**Product:** a dancing toy robot with its own remote control

**Who and why**
- For children from five up, played with indoors on smooth floors.
- Sold under our toy brand and built by a contract manufacturer. Bought parts must be common types with more than one source.
- A cheap product: cost counts in every choice.

**What it does**
- A friendly humanoid with a big head, lit eyes and a lit chest.
- Five commands: forward, backward, left, right, dance.
- It steps its feet as it moves. Head and arms swing along, at least 10° each way.
- Plays music and speech.
- A child can pose the arms, and they stay where they are put.

**Targets**
- 100,000 sets a year.
- Robot at most 260 mm high, 180 mm wide with its arms down, and 110 mm deep.
- Remote for one hand: at most 130 mm long, with a handle at most 55 mm wide.
- 500 g for robot and remote, with cells.
- At least 0.15 m/s; an about-turn within 3 s.
- Stands and drives on a 5° slope, facing any way.
- The remote works from any side of the robot, without pairing.

**Power**
- Replaceable AA cells (at most 14.5 mm across, 50.5 mm long) in robot and remote.
- Robot: 6 V, about 4 W in play, 3 hours on a set.

**Rough handling**
- Nothing comes off when a foot is pulled with 70 N.
- Arms withstand 20 N at the fist.
- A head or arm forced by a child must not break the works.
- A jammed drive or a reversed cell must do no harm.

**Standards**
- ISO 8124-1 and IEC 62115. Battery doors open only with a tool, and their screws stay in the door.

## Design

**1. What the brief means in forces**

The robot weighs about 5 N. A 5° slope pulls it back with 5 × sin 5° = 0.44 N, so driving needs little thrust. The child sets the harder cases: 70 N on a foot, taken at the ankle 49 mm below the hip, is 3.4 N m at the hip. A tall toy on short feet also wants its drives low down.

**2. Feet that roll, and a dance driven by the feet**

True walking needs balance, which a cheap toy can't afford. Each shoe therefore rolls on a driven wheel and a heel roller. A third motor in the torso could swing the limbs, but it adds 17 g, a reducer and a driver.

Instead, the two shoe motors also drive the dance. When one shoe outruns the other, the legs swing in opposition by up to 10°. A fork on each hip lever takes a ball of the neck rocker and a pin of the shoulder lever:
- Head: 28.3 × tan 10° / 19.4 gives 15° each way.
- Arms: about 16°.

A magnet on the rocker passes two Hall sensors, so the controller can reverse the step before the stops and park the legs in the middle.

**3. Keeping soles flat and the body upright**

With stiff ankles, a 10° step would lift one end of the 46 mm wheelbase by 8 mm. A levelling link in each leg, 8.5 mm behind the hip and ankle axes, makes a parallelogram with the leg.

A spring at each ankle (0.4 mm wire, 7 coils, 2 N fitted) takes up the play. The pair also centres the hips: 2 × 0.33 N/mm × 16² = 169 N mm per radian, against about 3 N × 49 = 147 from the body's weight. That margin is thin: it has to be worked out again from weighed pieces, and the springs need thicker wire if it shrinks.

**4. The shoe drive**

- Motor: 130 size, 0.8 mN m at 9,000 rpm.
- Reduction: a worm on 20 teeth, then 10 to 30 teeth, makes 60 to 1. Spur pairs of 3 to 1 would need four stages.
- Speed: 150 rpm on a 24 mm tyre gives 0.19 m/s.
- Torque: 0.8 × 60 × 40 % = 19 mN m. The tyre slips at about 11, which spares the gears.

The worm's lead angle is under 5°, so the greased drive should hold without a brake.

Only the outer wheel of each shoe has a tyre, which makes the track 97 mm. Turning drags the heel rollers sideways: about 2.4 N × 0.4 × 46 mm = 44 N mm. Outer tyres give 2 × 0.92 N × 48.6 = 89 N mm; inner ones would give 43, just too little. The bare inner wheel clears the floor by 1.2 mm and lets both shoes share all their pieces.

**5. Hips for a pulled foot**

One short bearing in the torso wall would take the whole 3.4 N m. The acetal hip lever therefore runs in two places 19.8 mm apart: a 12 mm trunnion in a glass-filled nylon plate, and a 9 mm stub in an inner rib. A sideways pull loads the stub with 3,430 / 19.8 = 173 N, or about 29 MPa at its hollow root.

**6. Joints that slip before they break**

Head and shoulder balls clamp rubber rings on their spindles; another holds each arm's lift. We expect slip at 30 to 60 mN m, far above an arm's own weight (about 0.14 N × 35 mm = 5 mN m). Beyond that, stops take the load. With 20 N at the fist, the arm's tongue sees 20 × 47 / 29 mm³ = 32 MPa, about half of acetal's yield. The shoulder lever's inner stub is the weaker place: with the arm lifted, it takes 20 × 72 / 8.1 = 178 N, or about 52 MPa at its root.

**7. Power, light and signals**

Four AA cells would need 2 Ah to hold 12 Wh, or 4 W for 3 h; alkaline ones fall short at this drain. They lie in the back, behind a door with a hook and a captive screw. Ribs beside each plus contact keep a reversed cell's flat end off it, and the board blocks a reversed pack. The motor bridge limits each motor to 1 A, and the controller cuts one that stalls for half a second.

Infrared needs no pairing and costs less than radio. Its receiver sits in a clear dome on top of the head.

Two wires run down each leg, through a window beside the hip that passes the finished plug. Seven run through the 5.4 mm bore of the neck, laid in through a slit.

**8. Shells that close round the works**

The axes of neck, shoulders and hips lie in one plane, where head and torso part into front and rear. Shafts are laid into half seats, and ears and crown are caught by hidden flanges and tabs. The legs part sideways, since their journals point sideways.

**How each family is made**

At 100,000 sets a year, moulds pay for every plastic piece.
- **Shells, trims, shoes, keys, eye reflector, speaker clamp:** ABS, injection moulded. Main shells are 1.6 mm at the seam and thin toward the crests; draft is 0.6° on ribs and 1.5° on skins.
- **Visor, chest lens, dome:** clear blue PC, gated on hidden rims. **Chest diffuser:** clear PS.
- **Neck rocker, levers, links, arm tongues, gearbox, wheels, rollers, worm, axle gear:** acetal, for low friction. **Compound gear:** PA6, so that worm and wheel are unlike plastics.
- **Hip plates:** PA6-GF30, for stiffness.
- **Tyres:** TPE, moulded 3 % under the rim's size and stretched on.
- **Battery contacts:** stamped from 0.25 mm spring steel 301.
- **Axles and gear shafts:** headed and knurled wire. **Ankle springs:** coiled stainless wire. **Circuit boards:** FR4, etched and soldered.
- **Bought:** motors, speaker, receiver, switches, lamps, rings, pins, screws, magnet, and leads with plugs fitted.

**Order of assembly**

1. Close each gearbox round axle, gears, motor, roller and link; press on the wheels.
2. Fit it between sole and upper; add the ankle spring.
3. Screw hip lever and inner leg half together through the hip plate, add the shoe, and close the leg.
4. Build arms, neck, head halves and remote.
5. Lay the torso front on its face. Add lens, diffuser and board, then legs, neck and arms.
6. Close the back, glue on the collar, and close the head round the neck.
7. Fit cells and doors.

Gears, journals, link pins and forks get silicone grease; dry, the legs stick and the whole robot yaws instead. Friction rings and tyres stay dry. The user changes only cells. For repair, four screws open the head; then, with the cells out, four more open the torso.

**Check against the brief**

The pieces named for change below are still the old ones in the model that follows, and hold up its release; so does the buyer's answer on cells.

- **Volume:** met; every made piece suits series tooling, and 100,000 shots of about 30 s keep a mould busy for only 830 hours a year.
- **Robot's size:** met, 230 high, about 154 wide, 92 deep.
- **Remote's size:** met, about 116 long over its lamp, handle about 46 wide over its grips.
- **Mass:** missed, an estimated 573 g against 500. Six cells alone weigh 138 g. The ABS shells must go from 1.6 mm toward 1.2, save at the stepped seams and the hip stops; the saving has to be worked out, and their strength tested by drops. The crests are at 1.2 already, so this alone will fall short of 73 g; lithium cells would take off 6 × 8 = 48 g more, which leaves 25 g for the shells to save.
- **Speed:** met on fresh cells only, 0.19 m/s at 6 V; missed once they fall below about 5.2 V, since the load takes 6 × 0.8 / 2.5 = 1.9 V from a motor that stalls at 2.5 mN m. Lithium AA cells would cure it: at about 1.4 V each they give 0.19 × 3.7 / 4.1 = 0.17 m/s, to be timed on a part-used set.
- **About-turn:** to be tested. We expect 1 to 1.5 s, but about 6 s on a floor that grips the rollers well and the tyres badly. That misses 3 s, so the tyres need a softer TPE, chosen by timed turns on such a floor; it will wear sooner.
- **Swing of head and arms:** to be tested; it needs 7° of the hips' 10°. The steps, 49 × sin 10° = 8.5 mm each way, are to be tested too.
- **Posed arms:** to be tested, with the rings' slip.
- **5° slope:** thrust should suffice: 1.8 N on the level, and about 0.9 N facing uphill, where the tyres lose half their load, against 0.44 N. Tipping is to be tested; we expect 10° backward and 14° forward.
- **6 V, 4 W, 3 h:** 6 V met. Running draws about 0.7 A, or 4.2 W. Three hours is missed: it would take 2.1 Ah, and alkaline cells then give well under 2 Ah. The buyer must choose: a shorter run, with speed and mass still missed, or lithium AA cells, which give about 3 Ah at several times the price.
- **Remote from any side:** to be tested. The receiver looks forward and relies on reflections from behind; where these are too weak, a second one must look back.
- **70 N on a foot:** to be tested. Pulled fore or aft, the leg's stop slot takes 3,430 / 9 = 380 N on at most 4.4 × 1.6 = 7 mm² of ABS. That is 54 MPa or more, since the post tapers and meets the slot's edge first, so the slot will probably bruise: its ends must be made about twice as deep. Pulled at the toe, the levelling link takes 70 × 49 / 8.5 = 404 N, or about 52 MPa across its eye, near acetal's yield; the eyes need more section.
- **20 N at the fist:** to be tested; the shoulder lever's stub has little in reserve, and its sharp root must first get a fillet or a larger diameter.
- **Forced joints, jammed drive, reversed cell:** provided for, to be tested.
- **Commands, lights and sound:** provided for, to be tested, with five keys, lamps behind eyes and chest, and a 28 mm speaker.
- **Cells and doors:** met; the bays take cells of 14.5 × 50.5 mm, and the doors have captive screws.
- **Common bought parts:** to be tested. Sizes are common, but the door screws' waist and the motors' knurled shafts are specials that need a second source.
- **Standards:** to be tested.
- **Cost:** not costed; pieces, moulds and assembly have to be priced before release.

design.py (build123d, millimetres) builds the pieces and their assembly, and ends with product, the parts list, where each made piece names the folder of its shop programs. Its other words: bodies: what moves as one, the first standing still; joins: how the copies of a body hold; joints: a tree, each at 0 in the pose drawn; stops: copies that meet at the end of a range; loops: pins that close a linkage; couples: gears, screws, belts and cables; rolls: how it runs on the floor; springs: their two ends; cables: drawn only; order: each copy with the way it comes from, and how far; show: about six seconds of the product at work; along: threaded on before the wire is fixed; yearly: how many are made in a year; spec: the ratings, loads, sizes and flows of such a product; drives: what moves each axis. Part 1 of 4:

FILE: design.py
"""Remote-controlled dancing toy robot with its infrared remote. The robot faces -y; +x is its left."""

import math
from bisect import bisect
from functools import cache
from itertools import accumulate

from build123d import *


# Mouldings
WALL, THINNING = 1.6, 0.4  # shells are this thick at their seams, and thinner by so much at their crests
RIB, THIN_RIB = 1.3, 1
DRAFT = 0.6  # degrees, on ribs, bosses and bores
SKIN_DRAFT = 1.5
LIP_HEIGHT, LIP_INSET, REBATE_INSET = 0.8, 0.85, 0.8  # stepped seam of the shells
RUN = 0.2  # running clearance on a diameter
SET_OFF = 0.08  # the legs' bores lie off their axes by the play that weight and ankle springs take up, so that the robot stands upright
GAP = 0.15  # clearance round a fitted piece
LEAD_IN = 0.4
RELIEF = 0.35  # depth of the lines and height of the beads on the skin
PRESS = 0.02  # interference on a knurled shaft's plain diameter; the knurl stands above it
FAR = 70  # a feature that runs on to the wall

# Thread-forming screws and their bosses
SCREW_D, SCREW_LENGTH, LONG_SCREW_LENGTH, SCREW_HEAD_D, SCREW_HEAD_HEIGHT = 2.3, 8, 12, 4.4, 1.9
PILOT_D, CLEARANCE_D, BOSS_D, WELL_D, WELL_FLOOR = 1.85, 2.6, 5, 5, 1.6
SCREW_PITCH, SCREW_WAIST, CAPTIVE_HOLE_D = 0.9, (1.6, 2), 2  # a door's screw is turned through its hole, and then hangs in it by its waist (diameter, length)
RING_CORD, RING_SQUEEZED, RING_GROOVE = 1.5, 1.2, 2  # friction rings
BOARD, BOARD_CORNER = 1.2, 2

# Axes
HEAD_Z = 182
SHOULDER_X, SHOULDER_Z = 44, 129
LEG_X, HIP_Z, ANKLE_Z = 36, 75, 26
HIP_SWING, HEAD_TURN, ARM_SWING, ARM_LIFT = 10, 30, 150, 40

# Head, about its centre
HEAD_R, HEAD_HALF, HEAD_FULLNESS, HEAD_END = 42.5, 53, 2.45, 51
HEAD_SCREWS = [(x, z) for x in (-33, 33) for z in (-26, 26)]
HEAD_SCREW_Y = -8
EYE_X, EYE_Z, EYE_R, BRIDGE_R = 24, 1.5, 19.7, 22
VISOR_BACK, VISOR_PROUD, LENS_WALL = -24, 0.7, 1.4
EYE_RIM_R, EYE_RIM_WIDTH, MOUTH_HALF, MOUTH_Z = 14.7, 1, 13.5, (-23.5, -25, -31.5)  # mouth: corners, upper lip, lower lip
VISOR_SCREW_X, VISOR_SCREW_Z = 18, 22.5  # over and under each eye
VISOR_SCREWS = [(s * VISOR_SCREW_X, EYE_Z + t * VISOR_SCREW_Z) for s in (1, -1) for t in (1, -1)]
TAB_WIDTH = 8
DISH_R, DISH_FRONT, DISH_FLOOR, DISH_RIBS, LAMP_HOLE_D = 13, -32, -27, 14, 6.4
EYE_BOARD_SIZE, EYE_BOARD_Y = (62, 20), -19.5
EYE_BOARD_SCREWS = [(x, EYE_Z) for x in (-6, 6)]
EAR_R, EAR_FLANGE_R, EAR_BACK, EAR_RIM, EAR_SHOULDER, EAR_KNOB_R, EAR_TIP = 20, 21.5, 45, 50, 55.5, 8.5, 59
EAR_FLANGE = 1.4
CROWN_R, CROWN_BASE, CROWN_PROUD, CROWN_TAB = 24.5, 30, 1, (3.5, 6, 1.6)
DOME_R, DOME_BASE, DOME_RIM, DOME_TOP, DOME_FLANGE = 13.5, 36, 43, 48, 1.3
RECEIVER, RECEIVER_Z, RECEIVER_LEADS = (6, 3, 7), 37.5, 4
SPEAKER_D, SPEAKER_SEAT, SPEAKER_RIM, SPEAKER_DEPTH, MAGNET_D = 28, 36.5, 2.5, 5.5, 14
SPEAKER_SCREWS = [(x, 0) for x in (-20, 20)]
SOUND_HOLE_D, SOUND_RINGS = 2, ((4.5, 6), (9, 12))

# Neck rocker
NECK_D, NECK_BORE, NECK_FLANGE_D, NECK_FLANGE, NECK_RING_D = 11.4, 5.4, 14.4, 1.4, 9
NECK_RING_Z, NECK_BEARING = 147, 2.8
NECK_TOP = NECK_RING_Z + NECK_BEARING / 2 + GAP + NECK_FLANGE
NECK_FOOT, NECK_WINDOW, NECK_SLIT, NECK_LUG, NECK_STEM_D, NECK_PIVOT_Z = 108, (4.4, 15), 1.4, (7, 8, 2), 3.8, 82  # lug: width, reach, height
ROCKER_Z, ROCKER_ARM, BALL_D, ROCKER_ROOT, ROCKER_WAIST, ROCKER_WEB = 103.3, 19.4, 3.6, (5.2, 1.9), 1.1, 2.6
FINGER_D, FINGER_Y, FINGER_MAGNET, SENSOR_X = 5, -17.8, (3, 2), 3  # its magnet swings over two Hall sensors on the main board

# Torso: height, half width, depth of the chest, depth of the back
TORSO_ROWS = [(58, 38.5, 34.5, 29.5), (103, 40, 36, 30), (138, 38, 34, 29.5)]
TORSO_FULLNESS, TORSO_BELLY, TORSO_SHOULDER = 2.7, 24, 16
TORSO_TOP = TORSO_ROWS[-1][0]
TORSO_SCREWS = [(s * x, y, z) for s in (1, -1) for x, y, z in ((12.5, -12, 131.2), (12, -16, 84))]
STUD_X, STUD_Z, STUD_D = 21, 131, 3.6
YOKE_LINE, YOKE_WIDTH = [(13, 129.5), (18, 127.5), (24.5, 127.5), (26.5, 132.5)], 0.8
LENS_TOP, LENS_TOP_R, LENS_SIDE_R, LENS_SIDE_CENTRE, LENS_RADII = 126, 74, 77.8, (-39, 150), (9, 13)
LENS_BACK, LENS_PROUD, LENS_LEDGE, LENS_GRID, GRID_RIB = -22, 0.6, 0.8, 4, (1, 0.5)
DIFFUSER_Y, DIFFUSER_POSTS, CHEST_LAMPS = (-25, -23.8), [(-18, 115), (18, 115), (0, 99)], [(-8, 113), (8, 113)]
LENS_SCREWS = [(x, 90.5) for x in (-21.5, 21.5)]
LENS_PROPS = (123.3, 128), (87.4, 93.4)  # heights of the fins that back the lens's rim, along the upper and the lower screws
MAIN_BOARD_SIZE, MAIN_BOARD_Z = (49.4, 36), 105
COLLAR_OUTLINE, COLLAR_THICK, COLLAR_BAND = [(0, -27.5), (17, -22), (19.5, -10), (19.5, 8)], 1.3, (17, -16.5, 141)  # band under the chin: half width, place, top
HEAD_STOP_X, HEAD_STOP_DEPTH, HEAD_STOP_TOP = (13.5, 19), 4, 144.3  # posts on both halves, which reach up into the head
HIP_ARCH_R, HIP_ARCH_TOP, HIP_WALL = (22, 15.5), 90.5, (25.3, 27)  # arch: front, rear
SHOULDER_SEAT_D, SHOULDER_RIBS = 22.6, ((26.6, 27.8), (18.6, 19.6))

# Battery bay, about the middle of its floor, with z toward the door; cells IEC R6 (AA)
CELL_PITCH, CELL_D, CELL_LENGTH = 14.6, 14.3, 50.3
BAY_HALF, BAY_DEPTH, BAY_WALL, BAY_FLOOR, SLOT_FACE, SLOT_WIDTH = 25.6, 16, 1.6, 1.3, 26.6, 0.7
DOOR_HALF, DOOR_SCREW_Y, DOOR_EAR_D, HOOK_WIDTH, HOOK_ROOT, HOOK_TIP, HOOK_THICK = 27.6, 33, 7.6, 12, 29.8, 32, 1.2
BACK_BAY = Plane((0, 17.6, 99.5), x_dir=(1, 0, 0), z_dir=(0, 1, 0))
STRIP, CONTACT_WIDTH, CONTACT_FOOT, CONTACT_TOP, CONTACT_CORNER, TAIL, TAIL_HOLE_D = 0.25, 12, 1, 15.9, 0.5, (3, 6), 1.2
TONGUE_WIDTH, TONGUE_ROOT, TONGUE_LENGTH, TONGUE_ANGLE, TONGUE_BEND_R, TONGUE_SLOT, TONGUE_RELIEF = 4.6, 13.6, 8.4, 12, 1, 1, 0.5
PLUS_GUARD_X, PLUS_GUARD_FACE, PLUS_GUARD_Z = (3.1, 6.4), 24.1, (10, 13.5)  # ribs that let only a cell's pip reach a plus contact; they slope back between these heights
BARB, BARB_Z = 0.25, (3, 5, 5.5)  # bites into the end of its slot: foot, tip, shoulder
HOOD_WIDTH, SWITCH_Z, SWITCH_BODY, SWITCH_KNOB, SWITCH_TRAVEL = 18, 133.6, (10, 5, 4), (2.6, 4), 3

# Shoulder, about the lift axis; the arm is drawn raised, and hangs ARM_HANG lower
BALL_R, BALL_ROOT, BALL_ROOT_R, ARM_HANG = 11, -14, 8.5, 32
SPINDLE_D, SPINDLE_CORE, SPINDLE_FLANGE_D, SPINDLE_END, STUB_D, STUB_CORE = 9.4, 5, 12.4, 37.5, 5.6, 2.2  # in the ball, the spindle has the neck's sizes
SHOULDER_LEVER_X, SHOULDER_PIN_Z = (24, 26.4), 107.5
TONGUE_THICK, TONGUE_R, TONGUE_NECK, TONGUE_TILT, TONGUE_HOLES, TONGUE_PEG_D = 3.6, 5.5, 7, 5, (17, 28), 4
UPPER_ARM_TILT, UPPER_ARM_ROWS, ARM_RIM = 25, [(-2, -9.5, 21.5, 15.5), (40, -9.5, 21.5, 15.5)], 6.5
FIST_ROWS = [(1, 26, 36, 8), (10, 26, 40, 10), (16, 26, 44, 11), (22, 27, 48, 12), (27, 28, 50, 12), (37, 30, 50, 11)]  # drop, inner, outer, half depth
FINGERS = [(34.5, -36, 3.8, 9.5), (40.2, -36.3, 3.8, 9.8), (45.9, -36, 3.8, 9.3), (28.5, -28.5, 4.5, 8.5)]  # x, z, radius, half length; the last is the thumb
FIST_SCREW = (36, -26)
GUARD_AT, GUARD_TILT, GUARD_SIZE, GUARD_BASE, GUARD_TOP, GUARD_TAB = (46.3, -19.5), 33, (18, 15), -6.6, 1.9, (1.7, 5, 1.3)

# Leg, about its seam: height, front, back, inner, outer, fullness
LEG_ROWS = [(5, 33, 31, 24, 25, 3), (25, 34, 31, 24.4, 25.4, 3), (35, 32, 28, 22.5, 24.5, 2.8), (44, 26, 23, 18.5, 20.5, 2.5), (53, 18, 17, 14.5, 16.5, 2.3), (61, 14.5, 14.5, 13.5, 15, 2.3), (68, 14.4, 14.4, 16, 14.2, 2.4), (89.4, 14.4, 14.4, 16, 13.8, 2.4)]
HIP_CAP_R, HIP_FACE, HIP_LEDGE = 14.4, -8.4, 61
CUFF_EDGE = [(-42, 41), (-31, 38), (-21, 32), (-14, 22), (-9, 10)]
CUFF_HEM = [(-9, 10), (3, 11), (16, 18), (27, 30), (36, 36)]  # behind the ankle
BAND, CUFF_BAND, KNEE_BAND, CAP_BAND = 0.6, 5.5, (47.5, 53.5), 67.5
SHIN_VENTS, SHIN_VENT_SIZE, SHIN_VENT_TILT = [(-19, 42.6), (-17.5, 39)], (6.5, 1.2), 17
SHIN_SCREWS, HIP_SCREW, HIP_SCREW_X = [(-17, 42), (17, 42)], (-8, 79.5), 1.5
ANKLE_D, ANKLE_HOLE, ANKLE_SHOULDER, ANKLE_TIP, ANKLE_CAP_D, ANKLE_CAP_THICK, ANKLE_SEATS = 7, 4, 21.2, 16.8, 15, 2.2, (25.9, 24.9)
LINK_OFFSET, LINK_PIN_D, LINK_THICK, LINK_EYE_R, LINK_WIDTH, LINK_GUIDE_Z, ANKLE_PIN_LENGTH = (8.5, 3), 4, 3, 3.4, 5, 56, 8
# Each ankle spring pushes its leg forward with 2 N on an arm of 16: that takes up the play of the links, and the two together centre the hips
SPRING_D, SPRING_WIRE, SPRING_COILS, SPRING_FREE, SPRING_Y, SPRING_Z, MAST, SPRING_PEG = 5, 0.4, 7, 18.5, (-12.5, 0), 42, (5.4, 2), (2.2, 2.5, 3.5)
HIP_POST_WIDTH, HIP_POST_SPREAD, HIP_POST_END = 4.4, 22, 39.2  # its foot spreads so many degrees either way round the hip axis
TRUNNION_D, HIP_KEY, LEVER_SCREW_Z, HIP_STUB_D, HIP_STUB_CORE, HIP_STUB_RIB = 12, (9, 2.2, 2), 3.5, 9, 5.8, (5, 6.1)
LEG_HUB_FLOOR, LEG_HUB_END, LEG_HUB_SPIGOT = 3, 7.5, 3
PLUG_WINDOW_AT, PLUG_WINDOW = (-9.2, -1.8), (3.7, 4.9)  # passes a two-way Molex PicoBlade plug, 3.2 x 4.25
HIP_PLATE_X, HIP_PAD, HIP_PAD_Z, HIP_FLANGE, HIP_FLANGE_Z = 23.3, (25, 17), 1, (29.5, 16), 3.5
HIP_LEVER_X, HIP_HUB_D, FORK_WIDTH, FORK_SLOT, FORK_Z = (18, 21), 14, 9, 3.8, (99, 112)

# Shoe, on the floor under the ankle: place along the foot, half width, height
SHOE_ROWS = [(-49, 22, 30.5), (-22, 22, 31), (-8, 22, 35), (6, 22, 36), (32, 21, 33)]
SHOE_FULLNESS, SHOE_TOE, SHOE_HEEL, SHOE_SEAM, SHOE_KEEL = 2.9, 24, 20, 9, -7
SOLE_Z, SOLE_THICK, TOWER_R, TOWER_X = 2, 1.6, 6.5, 20.85
SOLE_SCREWS, SOLE_SCREW_Z = [(0, -38.5), (15.5, 10.5), (-15.5, 10.5)], 6.8
TOE_NOTCH_X, TOE_NOTCH_Z = (8.5, 13.5), 7
SHOE_OPENING = (13, (-3, 18.6))

# Shoe drive
# Only a shoe's outer wheel has a tyre, for a wide track in turns. The inner one runs clear of the floor: it covers the axle's end and fills its window, so that both shoes share their pieces
MODULE, WORM_WHEEL_TEETH, PINION_TEETH, AXLE_GEAR_TEETH, SHIFT, TOOTH_PLAY = 0.5, 20, 10, 30, 0.3, 0.1
WORM_D, WORM_LENGTH, WORM_START, SHAFT_D = 6, 9, 1.9, 2
TYRE_D, TYRE_WIDTH, TYRE_EDGE, TYRE_BORE, RIM_D, WHEEL_X, AXLE_LENGTH, AXLE_CHAMFER = 24, 4.8, 0.7, 19.4, 20, 9.2, 28, 0.3
AXLE_SEAT_D, AXLE_SEAT_LENGTH, AXLE_SEAT_CHAMFER, AXLE_HUB_D = 2.6, 7, 0.1, 5  # the gear's seat is thicker than the wheels', and stops the gear at its end
AXLE_Y, AXLE_Z, GEAR_TILT = -22, TYRE_D / 2, -14
GEAR_CENTRES = (PINION_TEETH + AXLE_GEAR_TEETH) * MODULE / 2 + TOOTH_PLAY
GEAR_Y, GEAR_Z = AXLE_Y + GEAR_CENTRES * math.cos(math.radians(GEAR_TILT)), AXLE_Z + GEAR_CENTRES * math.sin(math.radians(GEAR_TILT))
MOTOR_Y, MOTOR_Z = -5.5, GEAR_Z + (WORM_WHEEL_TEETH * MODULE + WORM_D) / 2 + TOOTH_PLAY
MOTOR_D, MOTOR_FLATS, MOTOR_LENGTH, MOTOR_NOSE, MOTOR_TAIL, MOTOR_SHAFT = 20, 15, 25, (6, 1.6), (10, 2), 9.5  # 130 size
CASE_WALL, GEAR_ROOM, AXLE_GEAR_X, WORM_WHEEL_FACE, GEAR_SHAFT_LENGTH, GEAR_SHAFT_BOSS = 1.5, 7.3, (3.7, 6.6), 3, 17.6, 6.75
GEARBOX_SCREWS = [(-15, 25.8), (12, 6.2)]
ROLLER_Y, ROLLER_D, ROLLER_WIDTH, ROLLER_EDGE, ROLLER_PIN_LENGTH, ROLLER_FORK = 24, 9, 6, 1.8, 12, 14

# Remote, from the end of its handle: place, half width, height
REMOTE_AT, REMOTE_TURN = (-32, -152), 145
REMOTE_ROWS = [(0, 20.5, 34), (22, 21, 35), (42, 21, 36), (54, 21.5, 37), (68, 28.5, 42), (84, 31.5, 43.5), (114, 31, 43)]
REMOTE_FULLNESS, REMOTE_SEAM, REMOTE_BELLY, REMOTE_BUTT, REMOTE_NOSE = 3.4, 17.3, 0.6, 11, 27
REMOTE_BAY = Plane((50, 0, BAY_DEPTH + BAY_WALL), x_dir=(0, 1, 0), z_dir=(0, 0, -1))
REMOTE_HOOD_END = HOOK_TIP + BAY_WALL + 0.6
REMOTE_SCREWS = [(9, 0), (85, 24.5), (85, -24.5)]
KEYPAD_X, KEYPAD_Z, KEY_RISE, KEY_FLANGE, KEY_TRAVEL, KEY_PLAY = 86, 41, 1.8, (0.9, 1.1), 0.25, 0.4
SIDE_KEY, ARROW_KEY, DANCE_KEY_X, DANCE_KEY_D, DANCE_KEY_Z = (9, 19.5, 10), (6.4, 3, 11), 54, 8.5, (34.2, 38.2)
REMOTE_BOARD_Z, TACT_BODY, TACT_HEIGHT, TACT_BUTTON_D = 26, (6, 3.5), 4.3, 3.5
REMOTE_BOARD_OUTLINE = [(36, 13), (64, 13), (77, 20.5), (94, 20.5), (105, 12)]
REMOTE_BOARD_SCREWS = [(x, y) for x in (62, 100.5) for y in (9, -9)]
INDICATOR_X, INDICATOR_Z = 102.5, 33.6
GRIP_AT, GRIP_SIZE, GRIP_RIBS, GRIP_REACH, TRIM_THICK = (33.5, 29.5), (42, 50), (5, 6.5), (22, 12), 1.3  # ribs: count, pitch; reach over the top: from, depth
CHEEK_AT, CHEEK_SIZE, CHEEK_RIBS, TRIM_CORNER, PEG_D = (92, 18), (20, 23), (3, 4), 8, 3

# Wiring: sockets at the middle of their row of pins, each in its board's own x and y
PH, PICOBLADE, CLIK_MATE = (2, 6.6), (1.25, 4.7), (2, 9)  # JST PH (2 A), Molex PicoBlade (1 A) and CLIK-Mate (3 A): pitch, height
WIRE_D, SOCKET_REACH, SOCKET_AXIS, LEAD_PITCH, EMITTER_LEADS = 0.9, 6.2, 2.5, 2.54, 8.9
BATTERY_WIRE_D = 1
LEAD_HOLE, LEAD_TRIM = 1, 0.8  # a lamp's leads pass through the board and are cut this far beyond it
BATTERY_SOCKET, HEAD_SOCKET, MOTOR_SOCKETS = (12, -11), (-13.5, -13.5), [(12.5, 7.5), (-12.5, 7.5)]
NECK_SOCKET, RECEIVER_SOCKET, SPEAKER_SOCKET, REMOTE_SOCKET = (0, 6.4), (-14, -5.5), (14, -5.5), (42.4, 0)
MOTOR_TAG, SPEAKER_TAG, SWITCH_PINS = (1.3, 22.3, 1.8), (2, 10, 4.2), (3, 3)  # tags: half pitch, place, height; pins: pitch, length


# ---------------------------------------------------------------- Plain forms

def slope(degrees):
    return math.tan(math.radians(degrees))


def polar(radius, degrees):
    return radius * math.cos(math.radians(degrees)), radius * math.sin(math.radians(degrees))


def about(middle, size):
    return middle - size / 2, middle + size / 2


def rod(start, end, d, draft=0):
    """A round bar of diameter d at start, which widens toward end by the draft."""
    way = Vector(end) - Vector(start)
    plane = Plane(start, z_dir=way)
    if draft:
        return Solid.make_cone(d / 2, d / 2 + way.length * slope(draft), way.length, plane)
    return Solid.make_cylinder(d / 2, way.length, plane)


def block(xs, ys, zs, pull=None, draft=DRAFT):
    """A block between the given limits. With a pull axis it is a rib: its tip is the first limit on that axis, and it widens toward the second."""
    spans = (xs, ys, zs)
    if not pull:
        return Solid.make_box(*(abs(b - a) for a, b in spans), Plane([min(s) for s in spans]))
    k = "xyz".index(pull)
    (u0, u1), (v0, v1), grow = sorted(spans[k - 2]), sorted(spans[k - 1]), abs(spans[k][1] - spans[k][0]) * slope(draft)
    ends = [[(h, u, v) for u, v in ((u0 - g, v0 - g), (u1 + g, v0 - g), (u1 + g, v1 + g), (u0 - g, v1 + g))] for h, g in zip(spans[k], (0, grow))]
    tip, root = ([p[-k:] + p[:-k] for p in end] for end in ends)
    sides = [[tip[i - 1], tip[i], root[i], root[i - 1]] for i in range(4)]
    return Solid(Shell([Face(Wire.make_polygon(f)) for f in (tip, root, *sides)])).fix()


def notch(start, end, d, opening):
    """A round seat from start to end whose sides run on straight along opening, across the seam."""
    way, out = Vector(end) - Vector(start), Vector(opening)
    across, a = way.cross(out).normalized() * d / 2, Vector(start)
    arc = Edge.make_three_point_arc(a - across, a - out.normalized() * d / 2, a + across)
    sides = Wire.make_polygon([a + across, a + across + out, a - across + out, a - across], close=False)
    return Solid.extrude(Face(Wire([arc, *sides.edges()])), way)


def drawn(outline, plane, length, angle=DRAFT):
    """An outline drawn from a plane along its normal, narrowing by the draft."""
    with BuildPart() as prism:
        with BuildSketch(plane):
            add(outline)
        extrude(amount=length, dir=plane.z_dir)
        draft([face for face in prism.faces() if abs(face.normal_at().dot(plane.z_dir)) < 0.1], plane, angle)
    return prism.part


def screw_boss(at, way, length=FAR, pilot=SCREW_LENGTH):
    """A boss whose face is at, and which runs along way to its wall; and its pilot hole with a lead-in."""
    at, way = Vector(at), Vector(way)
    hole = rod(at - way, at + way * pilot, PILOT_D, -DRAFT).fuse(rod(at + way * 0.4, at - way * 0.1, PILOT_D - 0.2, 45))
    return rod(at, at + way * length, BOSS_D, DRAFT), hole


def hollow_boss(at, way):
    """A boss whose pilot runs on to the wall with it, so that no mass stands behind the skin."""
    boss, hole = screw_boss(at, way, pilot=FAR + 1)
    return boss.cut(hole)


def lead_in(at, way, d, size=LEAD_IN):
    """The chamfer at the mouth of a bore that runs from at along way."""
    at, way = Vector(at), Vector(way).normalized()
    return rod(at + way * (size + 0.1), at, d - 0.2, 45)


def bore(start, end, d, size=LEAD_IN):
    """A straight bore with a lead-in at its start."""
    return rod(start, end, d).fuse(lead_in(start, Vector(end) - Vector(start), d, size))


def screw_well(at, way, length=FAR, clearance=CLEARANCE_D):
    """A tube whose floor meets a boss at, and which runs along way to its wall; and the well in which the screw's head lies."""
    at, way = Vector(at), Vector(way)
    hole = rod(at + way * WELL_FLOOR, at + way * FAR, WELL_D, DRAFT).fuse(rod(at - way, at + way * 2 * WELL_FLOOR, clearance, 1))
    return rod(at, at + way * length, WELL_D + 2 * RIB, DRAFT), hole


# ---------------------------------------------------------------- Sculpted forms

UPRIGHT = Plane((0, 0, 0), x_dir=(0, 0, 1), z_dir=(0, -1, 0))  # rows rise along z and part front from rear
SIDEWAYS = Plane((0, 0, 0), x_dir=(0, 0, 1), z_dir=(1, 0, 0))  # rows rise along z and part outer from inner
LENGTHWAYS = Plane((0, 0, 0), x_dir=(0, 1, 0), z_dir=(0, 0, 1))  # rows run along y and part top from bottom


def section(x, y0, y1, z0, z1, n, mid, lean, side):
    """The outline across X at x: y0 to y1 wide at height mid, z0 to z1 high. n: 2 is an ellipse, 6 nearly square. side keeps one half."""
    y, half, edges = (y0 + y1) / 2, (y1 - y0) / 2, []
    for high in (z1 - mid, z0 - mid):
        inward = min(lean * abs(high), 0.6 * half)
        turns = [k * math.pi / 400 for k in range(401)]
        rise = [abs(math.sin(t)) ** (2 / n) if 0 < k < 400 else 0 for k, t in enumerate(turns)]
        fine = [Vector(x, y + (half - inward * r) * math.copysign(abs(math.cos(t)) ** (2 / n), math.cos(t)), mid + high * r) for t, r in zip(turns, rise)]
        run = [0, *accumulate((b - a).length for a, b in zip(fine, fine[1:]))]
        spots = [(bisect(run, s := run[-1] * k / 12) - 1, s) for k in range(1, 12)]
        points = [fine[0], *(fine[i] + (fine[i + 1] - fine[i]) * ((s - run[i]) / (run[i + 1] - run[i])) for i, s in spots), fine[-1]]
        ways = [Vector(0, -inward, way * high).normalized() * (run[-1] / 12) for way in (1, -1)]
        edges.append(Edge.make_spline(points, ways, parameters=list(range(13)), scale=False))
    return Wire([edges[side < 0], Edge.make_line((x, y0, mid), (x, y1, mid))] if side else edges)


def rounded(row, depth, how):
    """Rows that close an end over depth: as a "dome", or "flat" with an edge of that radius."""
    x, y0, y1, z0, z1, n, mid = row
    y, rows = (y0 + y1) / 2, []
    for f in (0.15, 0.22, 0.3, 0.4, 0.5, 0.6, 0.7, 0.8, 0.87, 0.93, 0.97, 0.99, 1):
        shrink, edge = (f, 0) if how == "dome" else (1, abs(depth) * (1 - f))
        rows.append((x + depth * (1 - math.sqrt(1 - f * f)), y + (y0 - y) * shrink + edge, y + (y1 - y) * shrink - edge, mid + (z0 - mid) * shrink + edge, mid + (z1 - mid) * shrink - edge, n, mid))
    return rows


def even(rows, count=24):
    """Rows at even steps, on curves that pass through the given ones without overshooting them."""
    steps = [math.hypot(b[0] - a[0], max(abs(v - u) for u, v in zip(a[1:5], b[1:5]))) for a, b in zip(rows, rows[1:])]
    rates = [[(v - u) / h for u, v in zip(a, b)] for a, b, h in zip(rows, rows[1:], steps)]
    slopes = [rates[0], *([2 * p * q / (p + q) if p * q > 0 else 0 for p, q in zip(a, b)] for a, b in zip(rates, rates[1:])), rates[-1]]
    out = []
    for i in range(count):
        s, k = i * sum(steps) / (count - 1), 0
        while k < len(steps) - 1 and s > steps[k]:
            s, k = s - steps[k], k + 1
        t, h = s / steps[k], steps[k]
        out.append([(1 + 2 * t) * (1 - t) ** 2 * a + t * (1 - t) ** 2 * h * p + t * t * (3 - 2 * t) * b + t * t * (t - 1) * h * q for a, b, p, q in zip(rows[k], rows[k + 1], slopes[k], slopes[k + 1])])
    return out


def end_draft(x, way, mid, side):
    """What draft takes off a flat end at x, from which the body lies along way; it leans away from the seam at height mid."""
    heights = (-3 * side, FAR * side) if side else (-FAR, 0, FAR)
    face = [(x + way * (0.03 + slope(DRAFT) * (h * side if side else abs(h))), h) for h in heights]
    corners = [*face, (x - way * 5, heights[-1]), (x - way * 5, heights[0])]
    return Solid.extrude(Face(Wire.make_polygon([(u, -FAR, mid + h) for u, h in corners])), (0, 2 * FAR, 0))


def lofted(rows, start, end, at, inset=0, side=0, past=0):
    """A smooth solid through rows (x, y0, y1, z0, z1, n, mid), inset from its skin. start and end: (depth, how), or None for an open end.
    side: 1 or -1 gives the half above or below mid, which reaches past the seam by that much."""
    around = [(rows[max(k - 1, 0)], rows[min(k + 1, len(rows) - 1)]) for k in range(len(rows))]
    rows = [(r[0], *(r[i] + inset * math.hypot(1, (b[i] - a[i]) / (b[0] - a[0])) * (1 if i % 2 else -1) for i in range(1, 5)), *r[5:]) for r, (a, b) in zip(rows, around)]
    for way, how in ((1, start), (-1, end)):
        first, rest = (rows[0], rows[1:]) if way > 0 else (rows[-1], rows[-2::-1])
        first = (first[0] + way * (inset if how else -inset), *first[1:])
        rows = ((rounded(first, way * (how[0] - inset), how[1]) if how else [first]) + rest)[::way]
    rows = [(*r[:6], r[6] - side * past) for r in even(rows)]
    around = [(rows[max(k - 1, 0)], rows[min(k + 1, len(rows) - 1)]) for k in range(len(rows))]
    steep = [min(math.hypot(1, max(abs(b[1] - a[1]), abs(b[2] - a[2])) / (b[0] - a[0])), 3) for a, b in around]
    body = Solid.make_loft([at * section(*r, slope(SKIN_DRAFT) * s, side) for r, s in zip(rows, steep)])
    for way, how, row in ((1, start, rows[0]), (-1, end, rows[-1])):
        if how:
            body = body.cut(at * end_draft(row[0], way, row[6] + side * past, side)).solid()
    return body


def beyond(seam, side, start):
    """All that lies on that side of the seam, from start outward."""
    return seam * block((-300, 300), (-300, 300), (side * start, side * 150))


def half_shell(skin, seam, side, lip, ribs=()):
    """One half of a hollow body, with a lip or with the rebate for one; ribs and bosses are left standing in its room."""
    with BuildPart() as room:
        if not lip:
            add(skin(REBATE_INSET, side, 0.15))
            add(beyond(seam, side, LIP_HEIGHT + 0.1), mode=Mode.SUBTRACT)
        add(Pos(seam.z_dir * side * THINNING) * skin(WALL, side, LIP_HEIGHT + THINNING + 0.3))
        if ribs:
            add(ribs, mode=Mode.SUBTRACT)
    with BuildPart() as shell:
        add(skin(0, side, 0))
        if lip:
            add(skin(LIP_INSET, side, LIP_HEIGHT))
        add(room.part, mode=Mode.SUBTRACT)
    return shell.part


def rib_tip(side):
    """Where a rib that meets the rim ends: at the seam in a front half (side 1), behind the rebate in a rear half."""
    return 0 if side > 0 else LIP_HEIGHT + 0.1


# ---------------------------------------------------------------- Head

@cache
def head_skin(inset=0, side=0, past=0):
    """The oval of the head, turned about the ear axis; side 1 is the front."""
    profile, last = [], math.acos((HEAD_END / HEAD_HALF) ** (HEAD_FULLNESS / 2))
    for k in range(25):
        turn = last + (math.pi - 2 * last) * k / 24
        c, s = math.cos(turn), math.sin(turn)
        x, r = math.copysign(abs(c) ** (2 / HEAD_FULLNESS), c), s ** (2 / HEAD_FULLNESS)
        normal = Vector(math.copysign(abs(x) ** (HEAD_FULLNESS - 1), x) / HEAD_HALF, r ** (HEAD_FULLNESS - 1) / HEAD_R).normalized()
        profile.append(Vector(x * HEAD_HALF, r * HEAD_R) - normal * inset)
    with BuildPart() as head:
        with BuildSketch(Plane((0, 0, 0), x_dir=(1, 0, 0), z_dir=(0, 0, side) if side else (0, 1, 0))):
            with BuildLine():
                Spline(*profile)
                Polyline(profile[-1], (profile[-1].X, 0), (profile[0].X, 0), profile[0])
            make_face()
        revolve(axis=Axis.X)
        if side:
            add(beyond(Plane.XZ, side, -past), mode=Mode.INTERSECT)
    return head.part


def visor_outline(grow):
    """Two eye circles joined by a waist."""
    rise = math.sqrt((EYE_R + BRIDGE_R) ** 2 - EYE_X ** 2)
    share = (EYE_R + grow) / (EYE_R + BRIDGE_R)
    x, z = EYE_X * (1 - share), rise * share
    with BuildSketch() as outline:
        with BuildLine():
            for s in (1, -1):
                ThreePointArc((s * x, EYE_Z + z), (s * (EYE_X + EYE_R + grow), EYE_Z), (s * x, EYE_Z - z))
                ThreePointArc((-x, EYE_Z + s * z), (0, EYE_Z + s * (rise - BRIDGE_R + grow)), (x, EYE_Z + s * z))
        make_face()
    return outline.sketch


def tub(outline, back, depth=26):
    """An outline drawn forward from y = back, with draft."""
    return drawn(outline, Plane.XZ.offset(-back), depth, 1)


def head_seats(side):
    """What the seam of the head leaves open for the ears, the crown, the neck and the torso's stop posts."""
    across = (0, 3 * side, 0)
    ears = [notch((s * (EAR_BACK + 0.5), 0, 0), (s * FAR, 0, 0), 2 * (EAR_R + GAP), across) for s in (1, -1)]
    crown = notch((0, 0, CROWN_BASE), (0, 0, FAR), 2 * (CROWN_R + GAP), across)
    neck = notch((0, 0, NECK_RING_Z - HEAD_Z + NECK_BEARING), (0, 0, -FAR), NECK_D + RUN, across)
    inner, outer = (Vector(x, -side * HEAD_STOP_DEPTH).rotate(Axis.Z, -side * HEAD_TURN) for x in (HEAD_STOP_X[0] - 0.4, HEAD_STOP_X[1] + 0.4))
    with BuildPart() as slots:  # their ends stop the head
        with BuildSketch(Plane.XY.offset(-HEAD_R - 1)):
            with BuildLine():
                Polyline(outer, inner, (inner.X + 0.2, 3 * side), (outer.length, 3 * side), (outer.length, 0))
                TangentArc((outer.length, 0), outer, tangent=(0, -side))
            make_face()
            mirror(about=Plane.YZ)
        extrude(amount=HEAD_R, dir=(0, 0, 1))
        add(block((-FAR, FAR), (-side * HEAD_STOP_X[1], 4 * side), (-FAR, HEAD_STOP_TOP + 0.6 - HEAD_Z), "y"), mode=Mode.INTERSECT)  # their roofs have draft
    return [*ears, crown, neck, *slots.solids()]


def head_ribs(side):
    """Ribs behind the ears, for the crown's tabs and round the neck's friction ring, and the boxes of the stop slots."""
    rim, free = (-side * rib_tip(side), -side * FAR), (0, -side * FAR)
    with BuildPart() as ribs:
        for s in (1, -1):
            ear_face = EAR_BACK - 2 * GAP
            add([block((s * (ear_face - RIB), s * ear_face), rim, (t * EAR_R * 0.55, t * HEAD_R), "y") for t in (1, -1)])
            add(rod((s * (ear_face - 3), 0, 0), (s * (ear_face + 3), 0, 0), 2 * (EAR_R - WALL)), mode=Mode.SUBTRACT)
            tab_face = CROWN_R + 0.6
            add(block((s * tab_face, s * (tab_face + LENS_WALL)), rim, (CROWN_BASE - 2.5, FAR), "y"))
        add(block((-FAR / 2, FAR / 2), about(0, CROWN_TAB[1] + RUN), (CROWN_BASE - 0.1, CROWN_BASE + CROWN_TAB[2] + 0.1)), mode=Mode.SUBTRACT)
        add(block(about(0, NECK_D + 7), free, about(NECK_RING_Z - HEAD_Z, NECK_BEARING), "y"))
        add([block((s * (NECK_D / 2 + 1.9), s * (HEAD_STOP_X[1] + 2.6)), rim, (-HEAD_R, HEAD_STOP_TOP + 2.3 - HEAD_Z), "y") for s in (1, -1)])
    return list(ribs.solids())


def make_head_front():
    seats = [(x, HEAD_SCREW_Y, z) for x, z in HEAD_SCREWS] + [(x, VISOR_BACK - LENS_WALL, z) for x, z in VISOR_SCREWS]
    corner, upper, lower = MOUTH_Z
    with BuildPart() as mouth:
        with BuildSketch(Plane.XZ):
            with BuildLine():
                for lip in (upper, lower):
                    ThreePointArc((-MOUTH_HALF, corner), (0, lip), (MOUTH_HALF, corner))
            make_face()
            fillet(vertices(), 0.6)
        extrude(amount=FAR)
        add(head_skin(RELIEF), mode=Mode.SUBTRACT)
    with BuildPart() as front:
        add(half_shell(head_skin, Plane.XZ, 1, True, [*head_ribs(1), *(hollow_boss(at, (0, -1, 0)) for at in seats)]))
        add([*head_seats(1), mouth.part], mode=Mode.SUBTRACT)
        add(tub(visor_outline(GAP + 0.1), VISOR_BACK + 6, 32), mode=Mode.SUBTRACT)
    return front.part


def head_wells():
    return [screw_well((x, HEAD_SCREW_Y, z), (0, 1, 0)) for x, z in HEAD_SCREWS]


def make_head_rear():
    bosses = [screw_boss((x, SPEAKER_SEAT - SPEAKER_DEPTH, z), (0, 1, 0), pilot=7.2) for x, z in SPEAKER_SCREWS]
    with BuildPart() as speaker_seat:
        add(rod((0, SPEAKER_SEAT - SPEAKER_RIM, 0), (0, FAR, 0), SPEAKER_D + 2 * (GAP + RIB), DRAFT))
        add(rod((0, 0, 0), (0, SPEAKER_SEAT, 0), SPEAKER_D + 2 * GAP), mode=Mode.SUBTRACT)
        add(rod((0, FAR, 0), (0, 0, 0), SPEAKER_D - 3, DRAFT), mode=Mode.SUBTRACT)
    tip = (rib_tip(-1) + 0.3, FAR)  # ribs that tie the screw wells to the wall, and back the seats of the ears
    ties = [tie for x, z in HEAD_SCREWS for tie in (block(about(x, RIB), tip, (z, 2 * z), "y"), block((x, 2 * x), tip, about(z, RIB), "y"))]
    ties += [block((s * (EAR_BACK - 6), s * FAR), (EAR_FLANGE_R + 0.3, FAR), about(z, RIB), "y") for s in (1, -1) for z in (-5.5, 0, 5.5)]
    ties += [block((s * (EAR_BACK + EAR_FLANGE + GAP), s * FAR), (0.8 * EAR_R, FAR), about(0, EAR_R), "y") for s in (1, -1)]
    with BuildPart() as rear:
        ribs = [*head_ribs(-1), *ties, speaker_seat.part, *(boss for boss, _ in bosses), *(tube for tube, _ in head_wells())]
        add(half_shell(head_skin, Plane.XZ, -1, False, ribs))
        add([screw_well((x, HEAD_SCREW_Y, z), (0, 1, 0), -HEAD_SCREW_Y)[0] for x, z in HEAD_SCREWS])
        add(head_seats(-1), mode=Mode.SUBTRACT)
        add([hole for _, hole in bosses + head_wells()], mode=Mode.SUBTRACT)
        with BuildSketch(Plane.XZ.offset(-SPEAKER_SEAT)):  # sound holes
            Circle(SOUND_HOLE_D / 2)
            for radius, count in SOUND_RINGS:
                with PolarLocations(radius, count):
                    Circle(SOUND_HOLE_D / 2)
        extrude(amount=-10, mode=Mode.SUBTRACT)
    return rear.part


def visor_tabs():
    with BuildSketch() as tabs:
        with Locations((VISOR_SCREW_X, EYE_Z), (-VISOR_SCREW_X, EYE_Z)):
            SlotCenterToCenter(2 * VISOR_SCREW_Z, TAB_WIDTH - 1, rotation=90)
        with Locations(*VISOR_SCREWS):
            Circle(CLEARANCE_D / 2, mode=Mode.SUBTRACT)
    return tabs.sketch


def make_visor():
    with BuildPart() as room:
        add(tub(visor_outline(-LENS_WALL), VISOR_BACK + 1))
        add(head_skin(LENS_WALL - VISOR_PROUD), mode=Mode.INTERSECT)
    with BuildPart() as rims:  # a bead round each eye
        with BuildSketch(Plane.XZ.offset(-VISOR_BACK)):
            with Locations((EYE_X, EYE_Z), (-EYE_X, EYE_Z)):
                Circle(EYE_RIM_R)
                Circle(EYE_RIM_R - EYE_RIM_WIDTH, mode=Mode.SUBTRACT)
        extrude(amount=HEAD_R)
        add(head_skin(-VISOR_PROUD - RELIEF), mode=Mode.INTERSECT)
    with BuildPart() as visor:
        add(tub(visor_outline(0), VISOR_BACK))
        add(head_skin(-VISOR_PROUD), mode=Mode.INTERSECT)
        add(rims.part)
        with BuildSketch(Plane.XZ.offset(-VISOR_BACK)):
            add(visor_tabs())
        extrude(amount=LENS_WALL)
        add(room.part, mode=Mode.SUBTRACT)
    return visor.part


def make_eye_reflector():
    back, rim, floor = -VISOR_BACK - LENS_WALL, -DISH_FRONT, -DISH_FLOOR
    ring = LAMP_HOLE_D / 2 + 2
    with BuildPart() as dish:  # a ribbed dish with a ring round the lamp
        with BuildSketch(Plane.XZ):
            Polygon((DISH_R + 0.2, back), (DISH_R, rim), (DISH_R - RIB, rim), (ring + RIB, floor), (ring + RIB - 0.1, rim - 1.5), (ring + 0.1, rim - 1.5), (ring, floor), (LAMP_HOLE_D / 2, floor),
                    (LAMP_HOLE_D / 2, floor - RIB), (ring + RIB + 0.5, floor - RIB), (DISH_R - RIB - 0.2, rim - 2.3), (DISH_R - RIB, back), align=None)
        revolve(axis=Axis.Z)
        with BuildSketch(Plane.XZ):
            Polygon((ring + 0.6, floor - 0.5), (ring + RIB + 0.3, floor - 0.5), (DISH_R - 0.8, rim - 0.6), (DISH_R - 0.8, rim - 0.2), (ring + 0.6, rim - 2.3), align=None)
        spoke = extrude(amount=0.5, both=True, mode=Mode.PRIVATE)
        with PolarLocations(0, DISH_RIBS):
            add(spoke)
    eyes = [(s * EYE_X, EYE_Z) for s in (1, -1)]
    with BuildPart() as reflector:
        with BuildSketch(Plane.XZ.offset(back)):
            add(visor_outline(-0.6))
            add(visor_tabs())
            with Locations(*eyes):
                Circle(DISH_R - 0.5, mode=Mode.SUBTRACT)
        extrude(amount=LENS_WALL)
        with Locations(*(Pos(x, 0, z) * Rot(90, 0, 0) for x, z in eyes)):
            add(dish.part)
        for x, z in EYE_BOARD_SCREWS:
            boss, hole = screw_boss((x, EYE_BOARD_Y, z), (0, -1, 0), EYE_BOARD_Y - VISOR_BACK - 1, 7.5)
            add([boss, rod((x, VISOR_BACK - 4.3, z), (x, VISOR_BACK + 1, z), BOSS_D - 0.4, DRAFT)])
            add(hole, mode=Mode.SUBTRACT)
    return reflector.part


def make_ear_cap():
    flange_face, knob = EAR_BACK + EAR_FLANGE, EAR_KNOB_R
    with BuildPart() as ear:
        with BuildSketch(Plane.XZ):
            with BuildLine():
                Polyline((EAR_R - WALL, EAR_BACK), (EAR_FLANGE_R, EAR_BACK), (EAR_FLANGE_R, flange_face), (EAR_R, flange_face), (EAR_R - 0.1, EAR_RIM))
                RadiusArc((EAR_R - 0.1, EAR_RIM), (knob + 0.6, EAR_SHOULDER), -20)
                Line((knob + 0.6, EAR_SHOULDER), (knob + 0.2, EAR_TIP - 1.8))
                RadiusArc((knob + 0.2, EAR_TIP - 1.8), (knob - 2, EAR_TIP), -2.2)
                Polyline((knob - 2, EAR_TIP), (knob - 3.2, EAR_TIP), (knob - 3.8, EAR_TIP - 0.8), (3.2, EAR_TIP - 0.8), (2.6, EAR_TIP), (0, EAR_TIP), (0, EAR_TIP - 2.3),
                         (knob - 1.6, EAR_TIP - 2.3), (knob - 1.1, EAR_SHOULDER - 1.5))
                RadiusArc((knob - 1.1, EAR_SHOULDER - 1.5), (EAR_R - WALL - 0.1, EAR_RIM - 0.9), 19)
                Line((EAR_R - WALL - 0.1, EAR_RIM - 0.9), (EAR_R - WALL, EAR_BACK))
            make_face()
        revolve(axis=Axis.Z)
    return ear.part


def make_crown():
    collar = DOME_BASE + DOME_FLANGE
    with BuildPart() as room:
        add(rod((0, 0, CROWN_BASE - 1), (0, 0, HEAD_R + 5), 2 * (CROWN_R - WALL), -DRAFT))
        add(head_skin(WALL - CROWN_PROUD), mode=Mode.INTERSECT)
        add(rod((0, 0, collar), (0, 0, FAR), 2 * (DOME_R + RIB), DRAFT), mode=Mode.SUBTRACT)
    with BuildPart() as crown:
        add(rod((0, 0, CROWN_BASE), (0, 0, HEAD_R + 5), 2 * CROWN_R, -DRAFT))
        add(head_skin(-CROWN_PROUD), mode=Mode.INTERSECT)
        add(block(about(0, 2 * (CROWN_R + CROWN_TAB[0])), about(0, CROWN_TAB[1]), (CROWN_BASE, CROWN_BASE + CROWN_TAB[2])))
        add(room.part, mode=Mode.SUBTRACT)
        add(rod((0, 0, collar - 1), (0, 0, FAR), 2 * DOME_R + 0.12, -DRAFT), mode=Mode.SUBTRACT)
    return crown.part


def make_dome():
    flange_face, inner = DOME_BASE + DOME_FLANGE, DOME_R - LENS_WALL
    with BuildPart() as room:
        with BuildSketch(Plane.XZ):
            with BuildLine():
                Polyline((0, DOME_TOP - LENS_WALL), (0, DOME_BASE - 1), (inner, DOME_BASE - 1), (inner - 0.15, DOME_RIM - 0.7))
                TangentArc((0, DOME_TOP - LENS_WALL), (inner - 0.15, DOME_RIM - 0.7), tangent=(1, 0))
            make_face()
        revolve(axis=Axis.Z)
        for s in (1, -1):  # the receiver's slot
            add(block((s * (RECEIVER[0] / 2 + 0.05), s * (RECEIVER[0] / 2 + 0.05 + RIB)), about(0, RECEIVER[1] + 1), (RECEIVER_Z, FAR), "z"), mode=Mode.SUBTRACT)
    with BuildPart() as dome:
        with BuildSketch(Plane.XZ):
            with BuildLine():
                Polyline((0, DOME_TOP), (0, DOME_BASE), (DOME_R + RIB, DOME_BASE), (DOME_R + RIB, flange_face), (DOME_R, flange_face), (DOME_R - 0.06, DOME_RIM))
                TangentArc((0, DOME_TOP), (DOME_R - 0.06, DOME_RIM), tangent=(1, 0))
            make_face()
        revolve(axis=Axis.Z)
        add(room.part, mode=Mode.SUBTRACT)
    return dome.part


def make_speaker_clamp():
    with BuildPart() as clamp:
        with BuildSketch():
            SlotCenterToCenter(SPEAKER_SCREWS[1][0] - SPEAKER_SCREWS[0][0], TAB_WIDTH)
            with Locations(*SPEAKER_SCREWS):
                Circle(CLEARANCE_D / 2, mode=Mode.SUBTRACT)
        extrude(amount=WALL)
    return clamp.part


def make_neck_rocker():
    ring, head_floor = NECK_RING_Z, HEAD_Z - HEAD_R
    top = NECK_TOP - NECK_FLANGE
    tube, flange, groove, stem = NECK_D / 2, NECK_FLANGE_D / 2, NECK_RING_D / 2, NECK_STEM_D / 2
    under, (deep, high), (lug_width, lug_reach, lug_height) = TORSO_TOP - WALL - 0.45, ROCKER_ROOT, NECK_LUG
    with BuildPart() as neck:
        with BuildSketch(Plane.XZ):
            Polygon((0, NECK_PIVOT_Z - 3), (stem - 0.4, NECK_PIVOT_Z - 3), (stem, NECK_PIVOT_Z - 2.6), (stem, NECK_FOOT - 1), (tube - 1.5, NECK_FOOT), (tube, NECK_FOOT + 3),
                    (tube, TORSO_TOP - 0.05), (flange, TORSO_TOP - 0.05), (flange, head_floor), (tube, head_floor),
                    (tube, ring - RING_GROOVE / 2), (groove, ring - RING_GROOVE / 2), (groove, ring + RING_GROOVE / 2), (tube, ring + RING_GROOVE / 2),
                    (tube, top), (flange, top), (flange, NECK_TOP), (0, NECK_TOP), align=None)
        revolve(axis=Axis.Z)
        with BuildSketch(Plane.XZ):  # the stem is a cross: a flat web sideways, an oval one fore and aft
            Polygon((0, NECK_PIVOT_Z + 2), (stem - 0.3, NECK_PIVOT_Z + 2), (deep, ROCKER_Z), (deep, NECK_FOOT + 2.3), (0, NECK_FOOT + 2.3), align=None)
            mirror(about=Plane.YZ)
        extrude(amount=ROCKER_WEB / 2, both=True)
        for z, semi in ((NECK_PIVOT_Z + 1.5, stem - 0.2), (ROCKER_Z, deep), (NECK_FOOT + 2.4, deep + 0.1)):
            with BuildSketch(Plane.XY.offset(z)):
                Ellipse(semi, 1.5, rotation=90)
        loft(ruled=True)
        for s in (1, -1):  # the two arms with their ball ends
            for x, semis in ((0.5, (deep - 0.2, high)), (ROCKER_ARM, (ROCKER_WAIST + 0.1, ROCKER_WAIST))):
                with BuildSketch(Plane((s * x, 0, ROCKER_Z), x_dir=(0, 1, 0), z_dir=(1, 0, 0))):
                    Ellipse(*semis)
            loft()
            add(Solid.make_sphere(BALL_D / 2, Plane((s * ROCKER_ARM, 0, ROCKER_Z), x_dir=(0, 0, 1), z_dir=(1, 0, 0))))
        add(block(about(0, lug_width), (lug_reach, 0), (under - lug_height, under), "y"))  # the rear half's roof closes over this lug
        add(rod((0, FINGER_Y, ROCKER_Z), (0, 0, ROCKER_Z), FINGER_D, DRAFT))
        add([neck_bore(), *finger_bores()], mode=Mode.SUBTRACT)
        add(block(about(0, NECK_SLIT), (-1, -NECK_FLANGE_D), (NECK_FOOT + NECK_WINDOW[1], NECK_TOP + 1), "y"), mode=Mode.SUBTRACT)  # the finished head lead is laid in through this slit
        with BuildSketch(Plane.XZ):  # the wires leave toward the main board
            with Locations((0, NECK_FOOT + 3 + NECK_WINDOW[1] / 2)):
                SlotOverall(NECK_WINDOW[1], NECK_WINDOW[0], rotation=90)
        extrude(amount=NECK_D, taper=-1, mode=Mode.SUBTRACT)
    return neck.part


def finger_bores():
    """The magnet's seat, and the core behind it."""
    d, length = FINGER_MAGNET
    return [bore((0, FINGER_Y, ROCKER_Z), (0, FINGER_Y + length, ROCKER_Z), d - 0.08, 0.3), rod((0, FINGER_Y, ROCKER_Z), (0, -1, ROCKER_Z), d - 0.6, -DRAFT)]


def neck_bore():
    return rod((0, 0, NECK_TOP), (0, 0, NECK_FOOT + 2.5), NECK_BORE, -DRAFT)


# ---------------------------------------------------------------- Battery bay

def cell_places(cells):
    return [(k - (cells - 1) / 2) * CELL_PITCH for k in range(cells)]


def contact_places(cells):
    """Each contact as (x, end, tongues): the cells lie in series, and both end contacts are at the hook's end."""
    xs = cell_places(cells)
    return [(xs[0], -1, 1), (xs[-1], -1, 1), *(((a + b) / 2, -1 if k % 2 else 1, 2) for k, (a, b) in enumerate(zip(xs, xs[1:])))]


def contact_width(tongues):
    return CONTACT_WIDTH + (tongues - 1) * CELL_PITCH


def door_outline(cells, grow=0):
    with BuildSketch() as outline:
        RectangleRounded(cells * CELL_PITCH + 0.8 + 2 * grow, 2 * (DOOR_HALF + grow), 0.6 + grow)
        with Locations((0, -HOOK_ROOT / 2)):
            Rectangle(HOOK_WIDTH + 2 * grow, HOOK_ROOT + 3 * grow)
        with Locations((0, DOOR_SCREW_Y / 2)):
            SlotCenterToCenter(DOOR_SCREW_Y, DOOR_EAR_D + 2 * grow, rotation=90)
    return outline.sketch

def plus_guards():
    """A rib on either side of a plus contact's tongue: the flat end of a reversed cell stops on them, short of the tongue."""
    (inner, outer), (knee, top) = PLUS_GUARD_X, PLUS_GUARD_Z
    with BuildPart() as guards:
        add([block((s * inner, s * outer), (PLUS_GUARD_FACE, BAY_HALF + 0.2), (top, -1), "z") for s in (1, -1)])
        with BuildSketch(Plane.YZ):
            Polygon((PLUS_GUARD_FACE - 0.5, knee - 1), (BAY_HALF - 0.4, top + 0.8), (PLUS_GUARD_FACE - 0.5, top + 0.8), align=None)
        extrude(amount=CELL_PITCH, both=True, mode=Mode.SUBTRACT)
    return guards.solids()


@cache
def bay_pocket(cells):
    """The room for cells, contacts and door."""
    top, seat = BAY_DEPTH + BAY_WALL, BAY_DEPTH - 2
    with BuildPart() as pocket:
        add(block(about(0, cells * CELL_PITCH + 0.2), (-BAY_HALF, BAY_HALF), (0, BAY_DEPTH + 0.5), "z"))
        for x, end, tongues in contact_places(cells):
            width = contact_width(tongues)
            add(block(about(x, width - 2.4), (end * (BAY_HALF - 1), end * (SLOT_FACE + 0.3)), (CONTACT_FOOT, BAY_DEPTH + 0.5), "z"))
            add(block(about(x, width + 0.1), (end * (SLOT_FACE + 0.15), end * (SLOT_FACE + SLOT_WIDTH - 0.1)), (CONTACT_FOOT, BAY_DEPTH + 0.5), "z"))
            if tongues == 1:
                add(block(about(x, TAIL[0] + 0.6), (end * (SLOT_FACE - 0.6), end * (SLOT_FACE + SLOT_WIDTH - 0.15)), (-BAY_FLOOR - 0.1, CONTACT_FOOT + 0.5)))
        for k, x in enumerate(cell_places(cells)):
            add([Pos(x, 0, 0) * Rot(0, 0, 0 if k % 2 else 180) * guard for guard in plus_guards()], mode=Mode.SUBTRACT)
        with BuildSketch(Plane.XY.offset(BAY_DEPTH)):
            add(door_outline(cells, 0.2))
        extrude(amount=BAY_WALL + 1)
        add(rod((0, DOOR_SCREW_Y, seat), (0, DOOR_SCREW_Y, top), DOOR_EAR_D + 0.2))
        add(block(about(0, HOOK_WIDTH + 0.3), (-HOOK_ROOT - 0.25, -BAY_HALF + 0.5), (BAY_DEPTH - HOOK_THICK - 0.6, top)))
        add(screw_boss((0, DOOR_SCREW_Y, seat), (0, 0, -1))[1])
    return pocket.part


def bay_tub(cells):
    """The bay as it stands in the room of its shell."""
    half = SLOT_FACE + SLOT_WIDTH + BAY_WALL - 0.2
    return block(about(0, cells * CELL_PITCH + 2 * BAY_WALL), (-half, half), (-BAY_FLOOR, BAY_DEPTH + 5), "z")


def bay_housing(cells, hood_end):
    """The bay as it stands out of its shell, with a hood over the hook and a lobe for the screw."""
    top, foot = BAY_DEPTH + BAY_WALL, Plane.XY.offset(-14)
    lean = (top + 14) * slope(1)
    with BuildPart() as housing:
        with BuildSketch(foot):
            RectangleRounded(cells * CELL_PITCH + 2 * (BAY_WALL + 0.4 + lean), 2 * (DOOR_HALF + BAY_WALL + lean), 3)
        extrude(amount=top + 14, taper=1)
        with BuildSketch(foot):
            with Locations((0, -hood_end / 2)):
                RectangleRounded(HOOD_WIDTH + 2 * lean, hood_end + 2 * lean, 3)
        extrude(amount=top + 14, taper=1)
        add(rod((0, DOOR_SCREW_Y, top), (0, DOOR_SCREW_Y, -14), DOOR_EAR_D + 2 * BAY_WALL + 0.4, 1))
    return housing.part


def bay_hollows(cells, hood_end, floor):
    """What is cored out of the hood and the lobe from inside, from floor up."""
    seat = BAY_DEPTH - 2
    with BuildPart() as hollows:
        add(block(about(0, HOOD_WIDTH - 2 * BAY_WALL), (-hood_end + BAY_WALL - 0.2, 0), (BAY_DEPTH + 0.1, floor), "z"))
        add(rod((0, DOOR_SCREW_Y, seat - BAY_WALL), (0, DOOR_SCREW_Y, floor), DOOR_EAR_D + 0.4, DRAFT))
        add([bay_tub(cells), block((-30, 30), (-20, 20), (-30, 30))], mode=Mode.SUBTRACT)
    return list(hollows.solids().sort_by(Axis.Y))


def door_boss():
    return rod((0, DOOR_SCREW_Y, BAY_DEPTH - 2 - SCREW_LENGTH - 1), (0, DOOR_SCREW_Y, BAY_DEPTH - 2 - 0.5), BOSS_D, DRAFT)


def door_well():
    return screw_well((0, DOOR_SCREW_Y, BAY_DEPTH - 2), (0, 0, 1), clearance=CAPTIVE_HOLE_D)[1]


def battery_door(cells):
    seat = BAY_DEPTH - 2
    with BuildPart() as door:
        with BuildSketch(Plane.XY.offset(BAY_DEPTH)):
            add(door_outline(cells))
        extrude(amount=BAY_WALL)
        add(rod((0, DOOR_SCREW_Y, seat), (0, DOOR_SCREW_Y, BAY_DEPTH), DOOR_EAR_D - 0.2))
        with BuildSketch(Plane.YZ):  # hook
            Polygon((-HOOK_ROOT + 2, BAY_DEPTH), (-HOOK_TIP + 0.5, BAY_DEPTH), (-HOOK_TIP, BAY_DEPTH - 0.3), (-HOOK_TIP, BAY_DEPTH - HOOK_THICK), (-HOOK_ROOT + 2, BAY_DEPTH - HOOK_THICK), align=None)
        extrude(amount=HOOK_WIDTH / 2 - 0.2, both=True)
        with BuildSketch(Plane.XY.offset(BAY_DEPTH)):  # ribs over the cells
            with GridLocations(1, CELL_LENGTH / 2, 1, 2):
                Rectangle(cells * CELL_PITCH - 4, RIB)
        extrude(amount=CELL_D + 0.4 - BAY_DEPTH)
        add(door_well(), mode=Mode.SUBTRACT)
    return door.part


def make_battery_door():
    return battery_door(4)


def tongue_places(tongues):
    return [0] if tongues == 1 else [-CELL_PITCH / 2, CELL_PITCH / 2]


def barb(tongues):
    half = contact_width(tongues) / 2
    return list(zip((half, half + BARB, half), BARB_Z))


def contact(tongues):
    """A plate in the xy plane, whose tongues are bent toward the cells, +z. They are drawn as they sit; free, they stand 0.8 further out."""
    bend, slot_end = math.radians(TONGUE_ANGLE), TONGUE_ROOT - TONGUE_LENGTH - TONGUE_SLOT
    straight = TONGUE_LENGTH - bend * (TONGUE_BEND_R + 0.5 * STRIP)
    axis = Axis((0, TONGUE_ROOT, STRIP + TONGUE_BEND_R), (-1, 0, 0))
    with BuildPart() as plate:
        with BuildSketch():
            with Locations((0, (CONTACT_FOOT + CONTACT_TOP) / 2)):
                RectangleRounded(contact_width(tongues), CONTACT_TOP - CONTACT_FOOT, CONTACT_CORNER)
            for s in (1, -1):
                Polygon(*[(s * x, z) for x, z in [*barb(tongues), (0, BARB_Z[2]), (0, BARB_Z[0])]][::s], align=None)
            if tongues == 1:  # solder tail
                with Locations((0, CONTACT_FOOT - TAIL[1] / 2 + 1)):
                    RectangleRounded(TAIL[0], TAIL[1] + 2, CONTACT_CORNER)
                with Locations((0, CONTACT_FOOT - TAIL[1] + TAIL[0] / 2)):
                    Circle(TAIL_HOLE_D / 2, mode=Mode.SUBTRACT)
            with Locations(*((x, (TONGUE_ROOT + TONGUE_RELIEF + slot_end) / 2) for x in tongue_places(tongues))):
                Rectangle(TONGUE_WIDTH + 2 * TONGUE_SLOT, TONGUE_ROOT + TONGUE_RELIEF - slot_end, mode=Mode.SUBTRACT)
            with Locations(*((x, TONGUE_ROOT + TONGUE_RELIEF) for x in tongue_places(tongues))):
                Rectangle(TONGUE_WIDTH, 2 * TONGUE_RELIEF)
        extrude(amount=STRIP)
        for x in tongue_places(tongues):
            with BuildSketch(Plane((x, TONGUE_ROOT, STRIP / 2), x_dir=(1, 0, 0), z_dir=(0, -1, 0))) as root:
                Rectangle(TONGUE_WIDTH, STRIP)
            revolve(axis=axis, revolution_arc=TONGUE_ANGLE)
            extrude(root.sketch.face().rotate(axis, TONGUE_ANGLE), amount=straight)
    return plate.part


def make_end_contact():
    return contact(1)
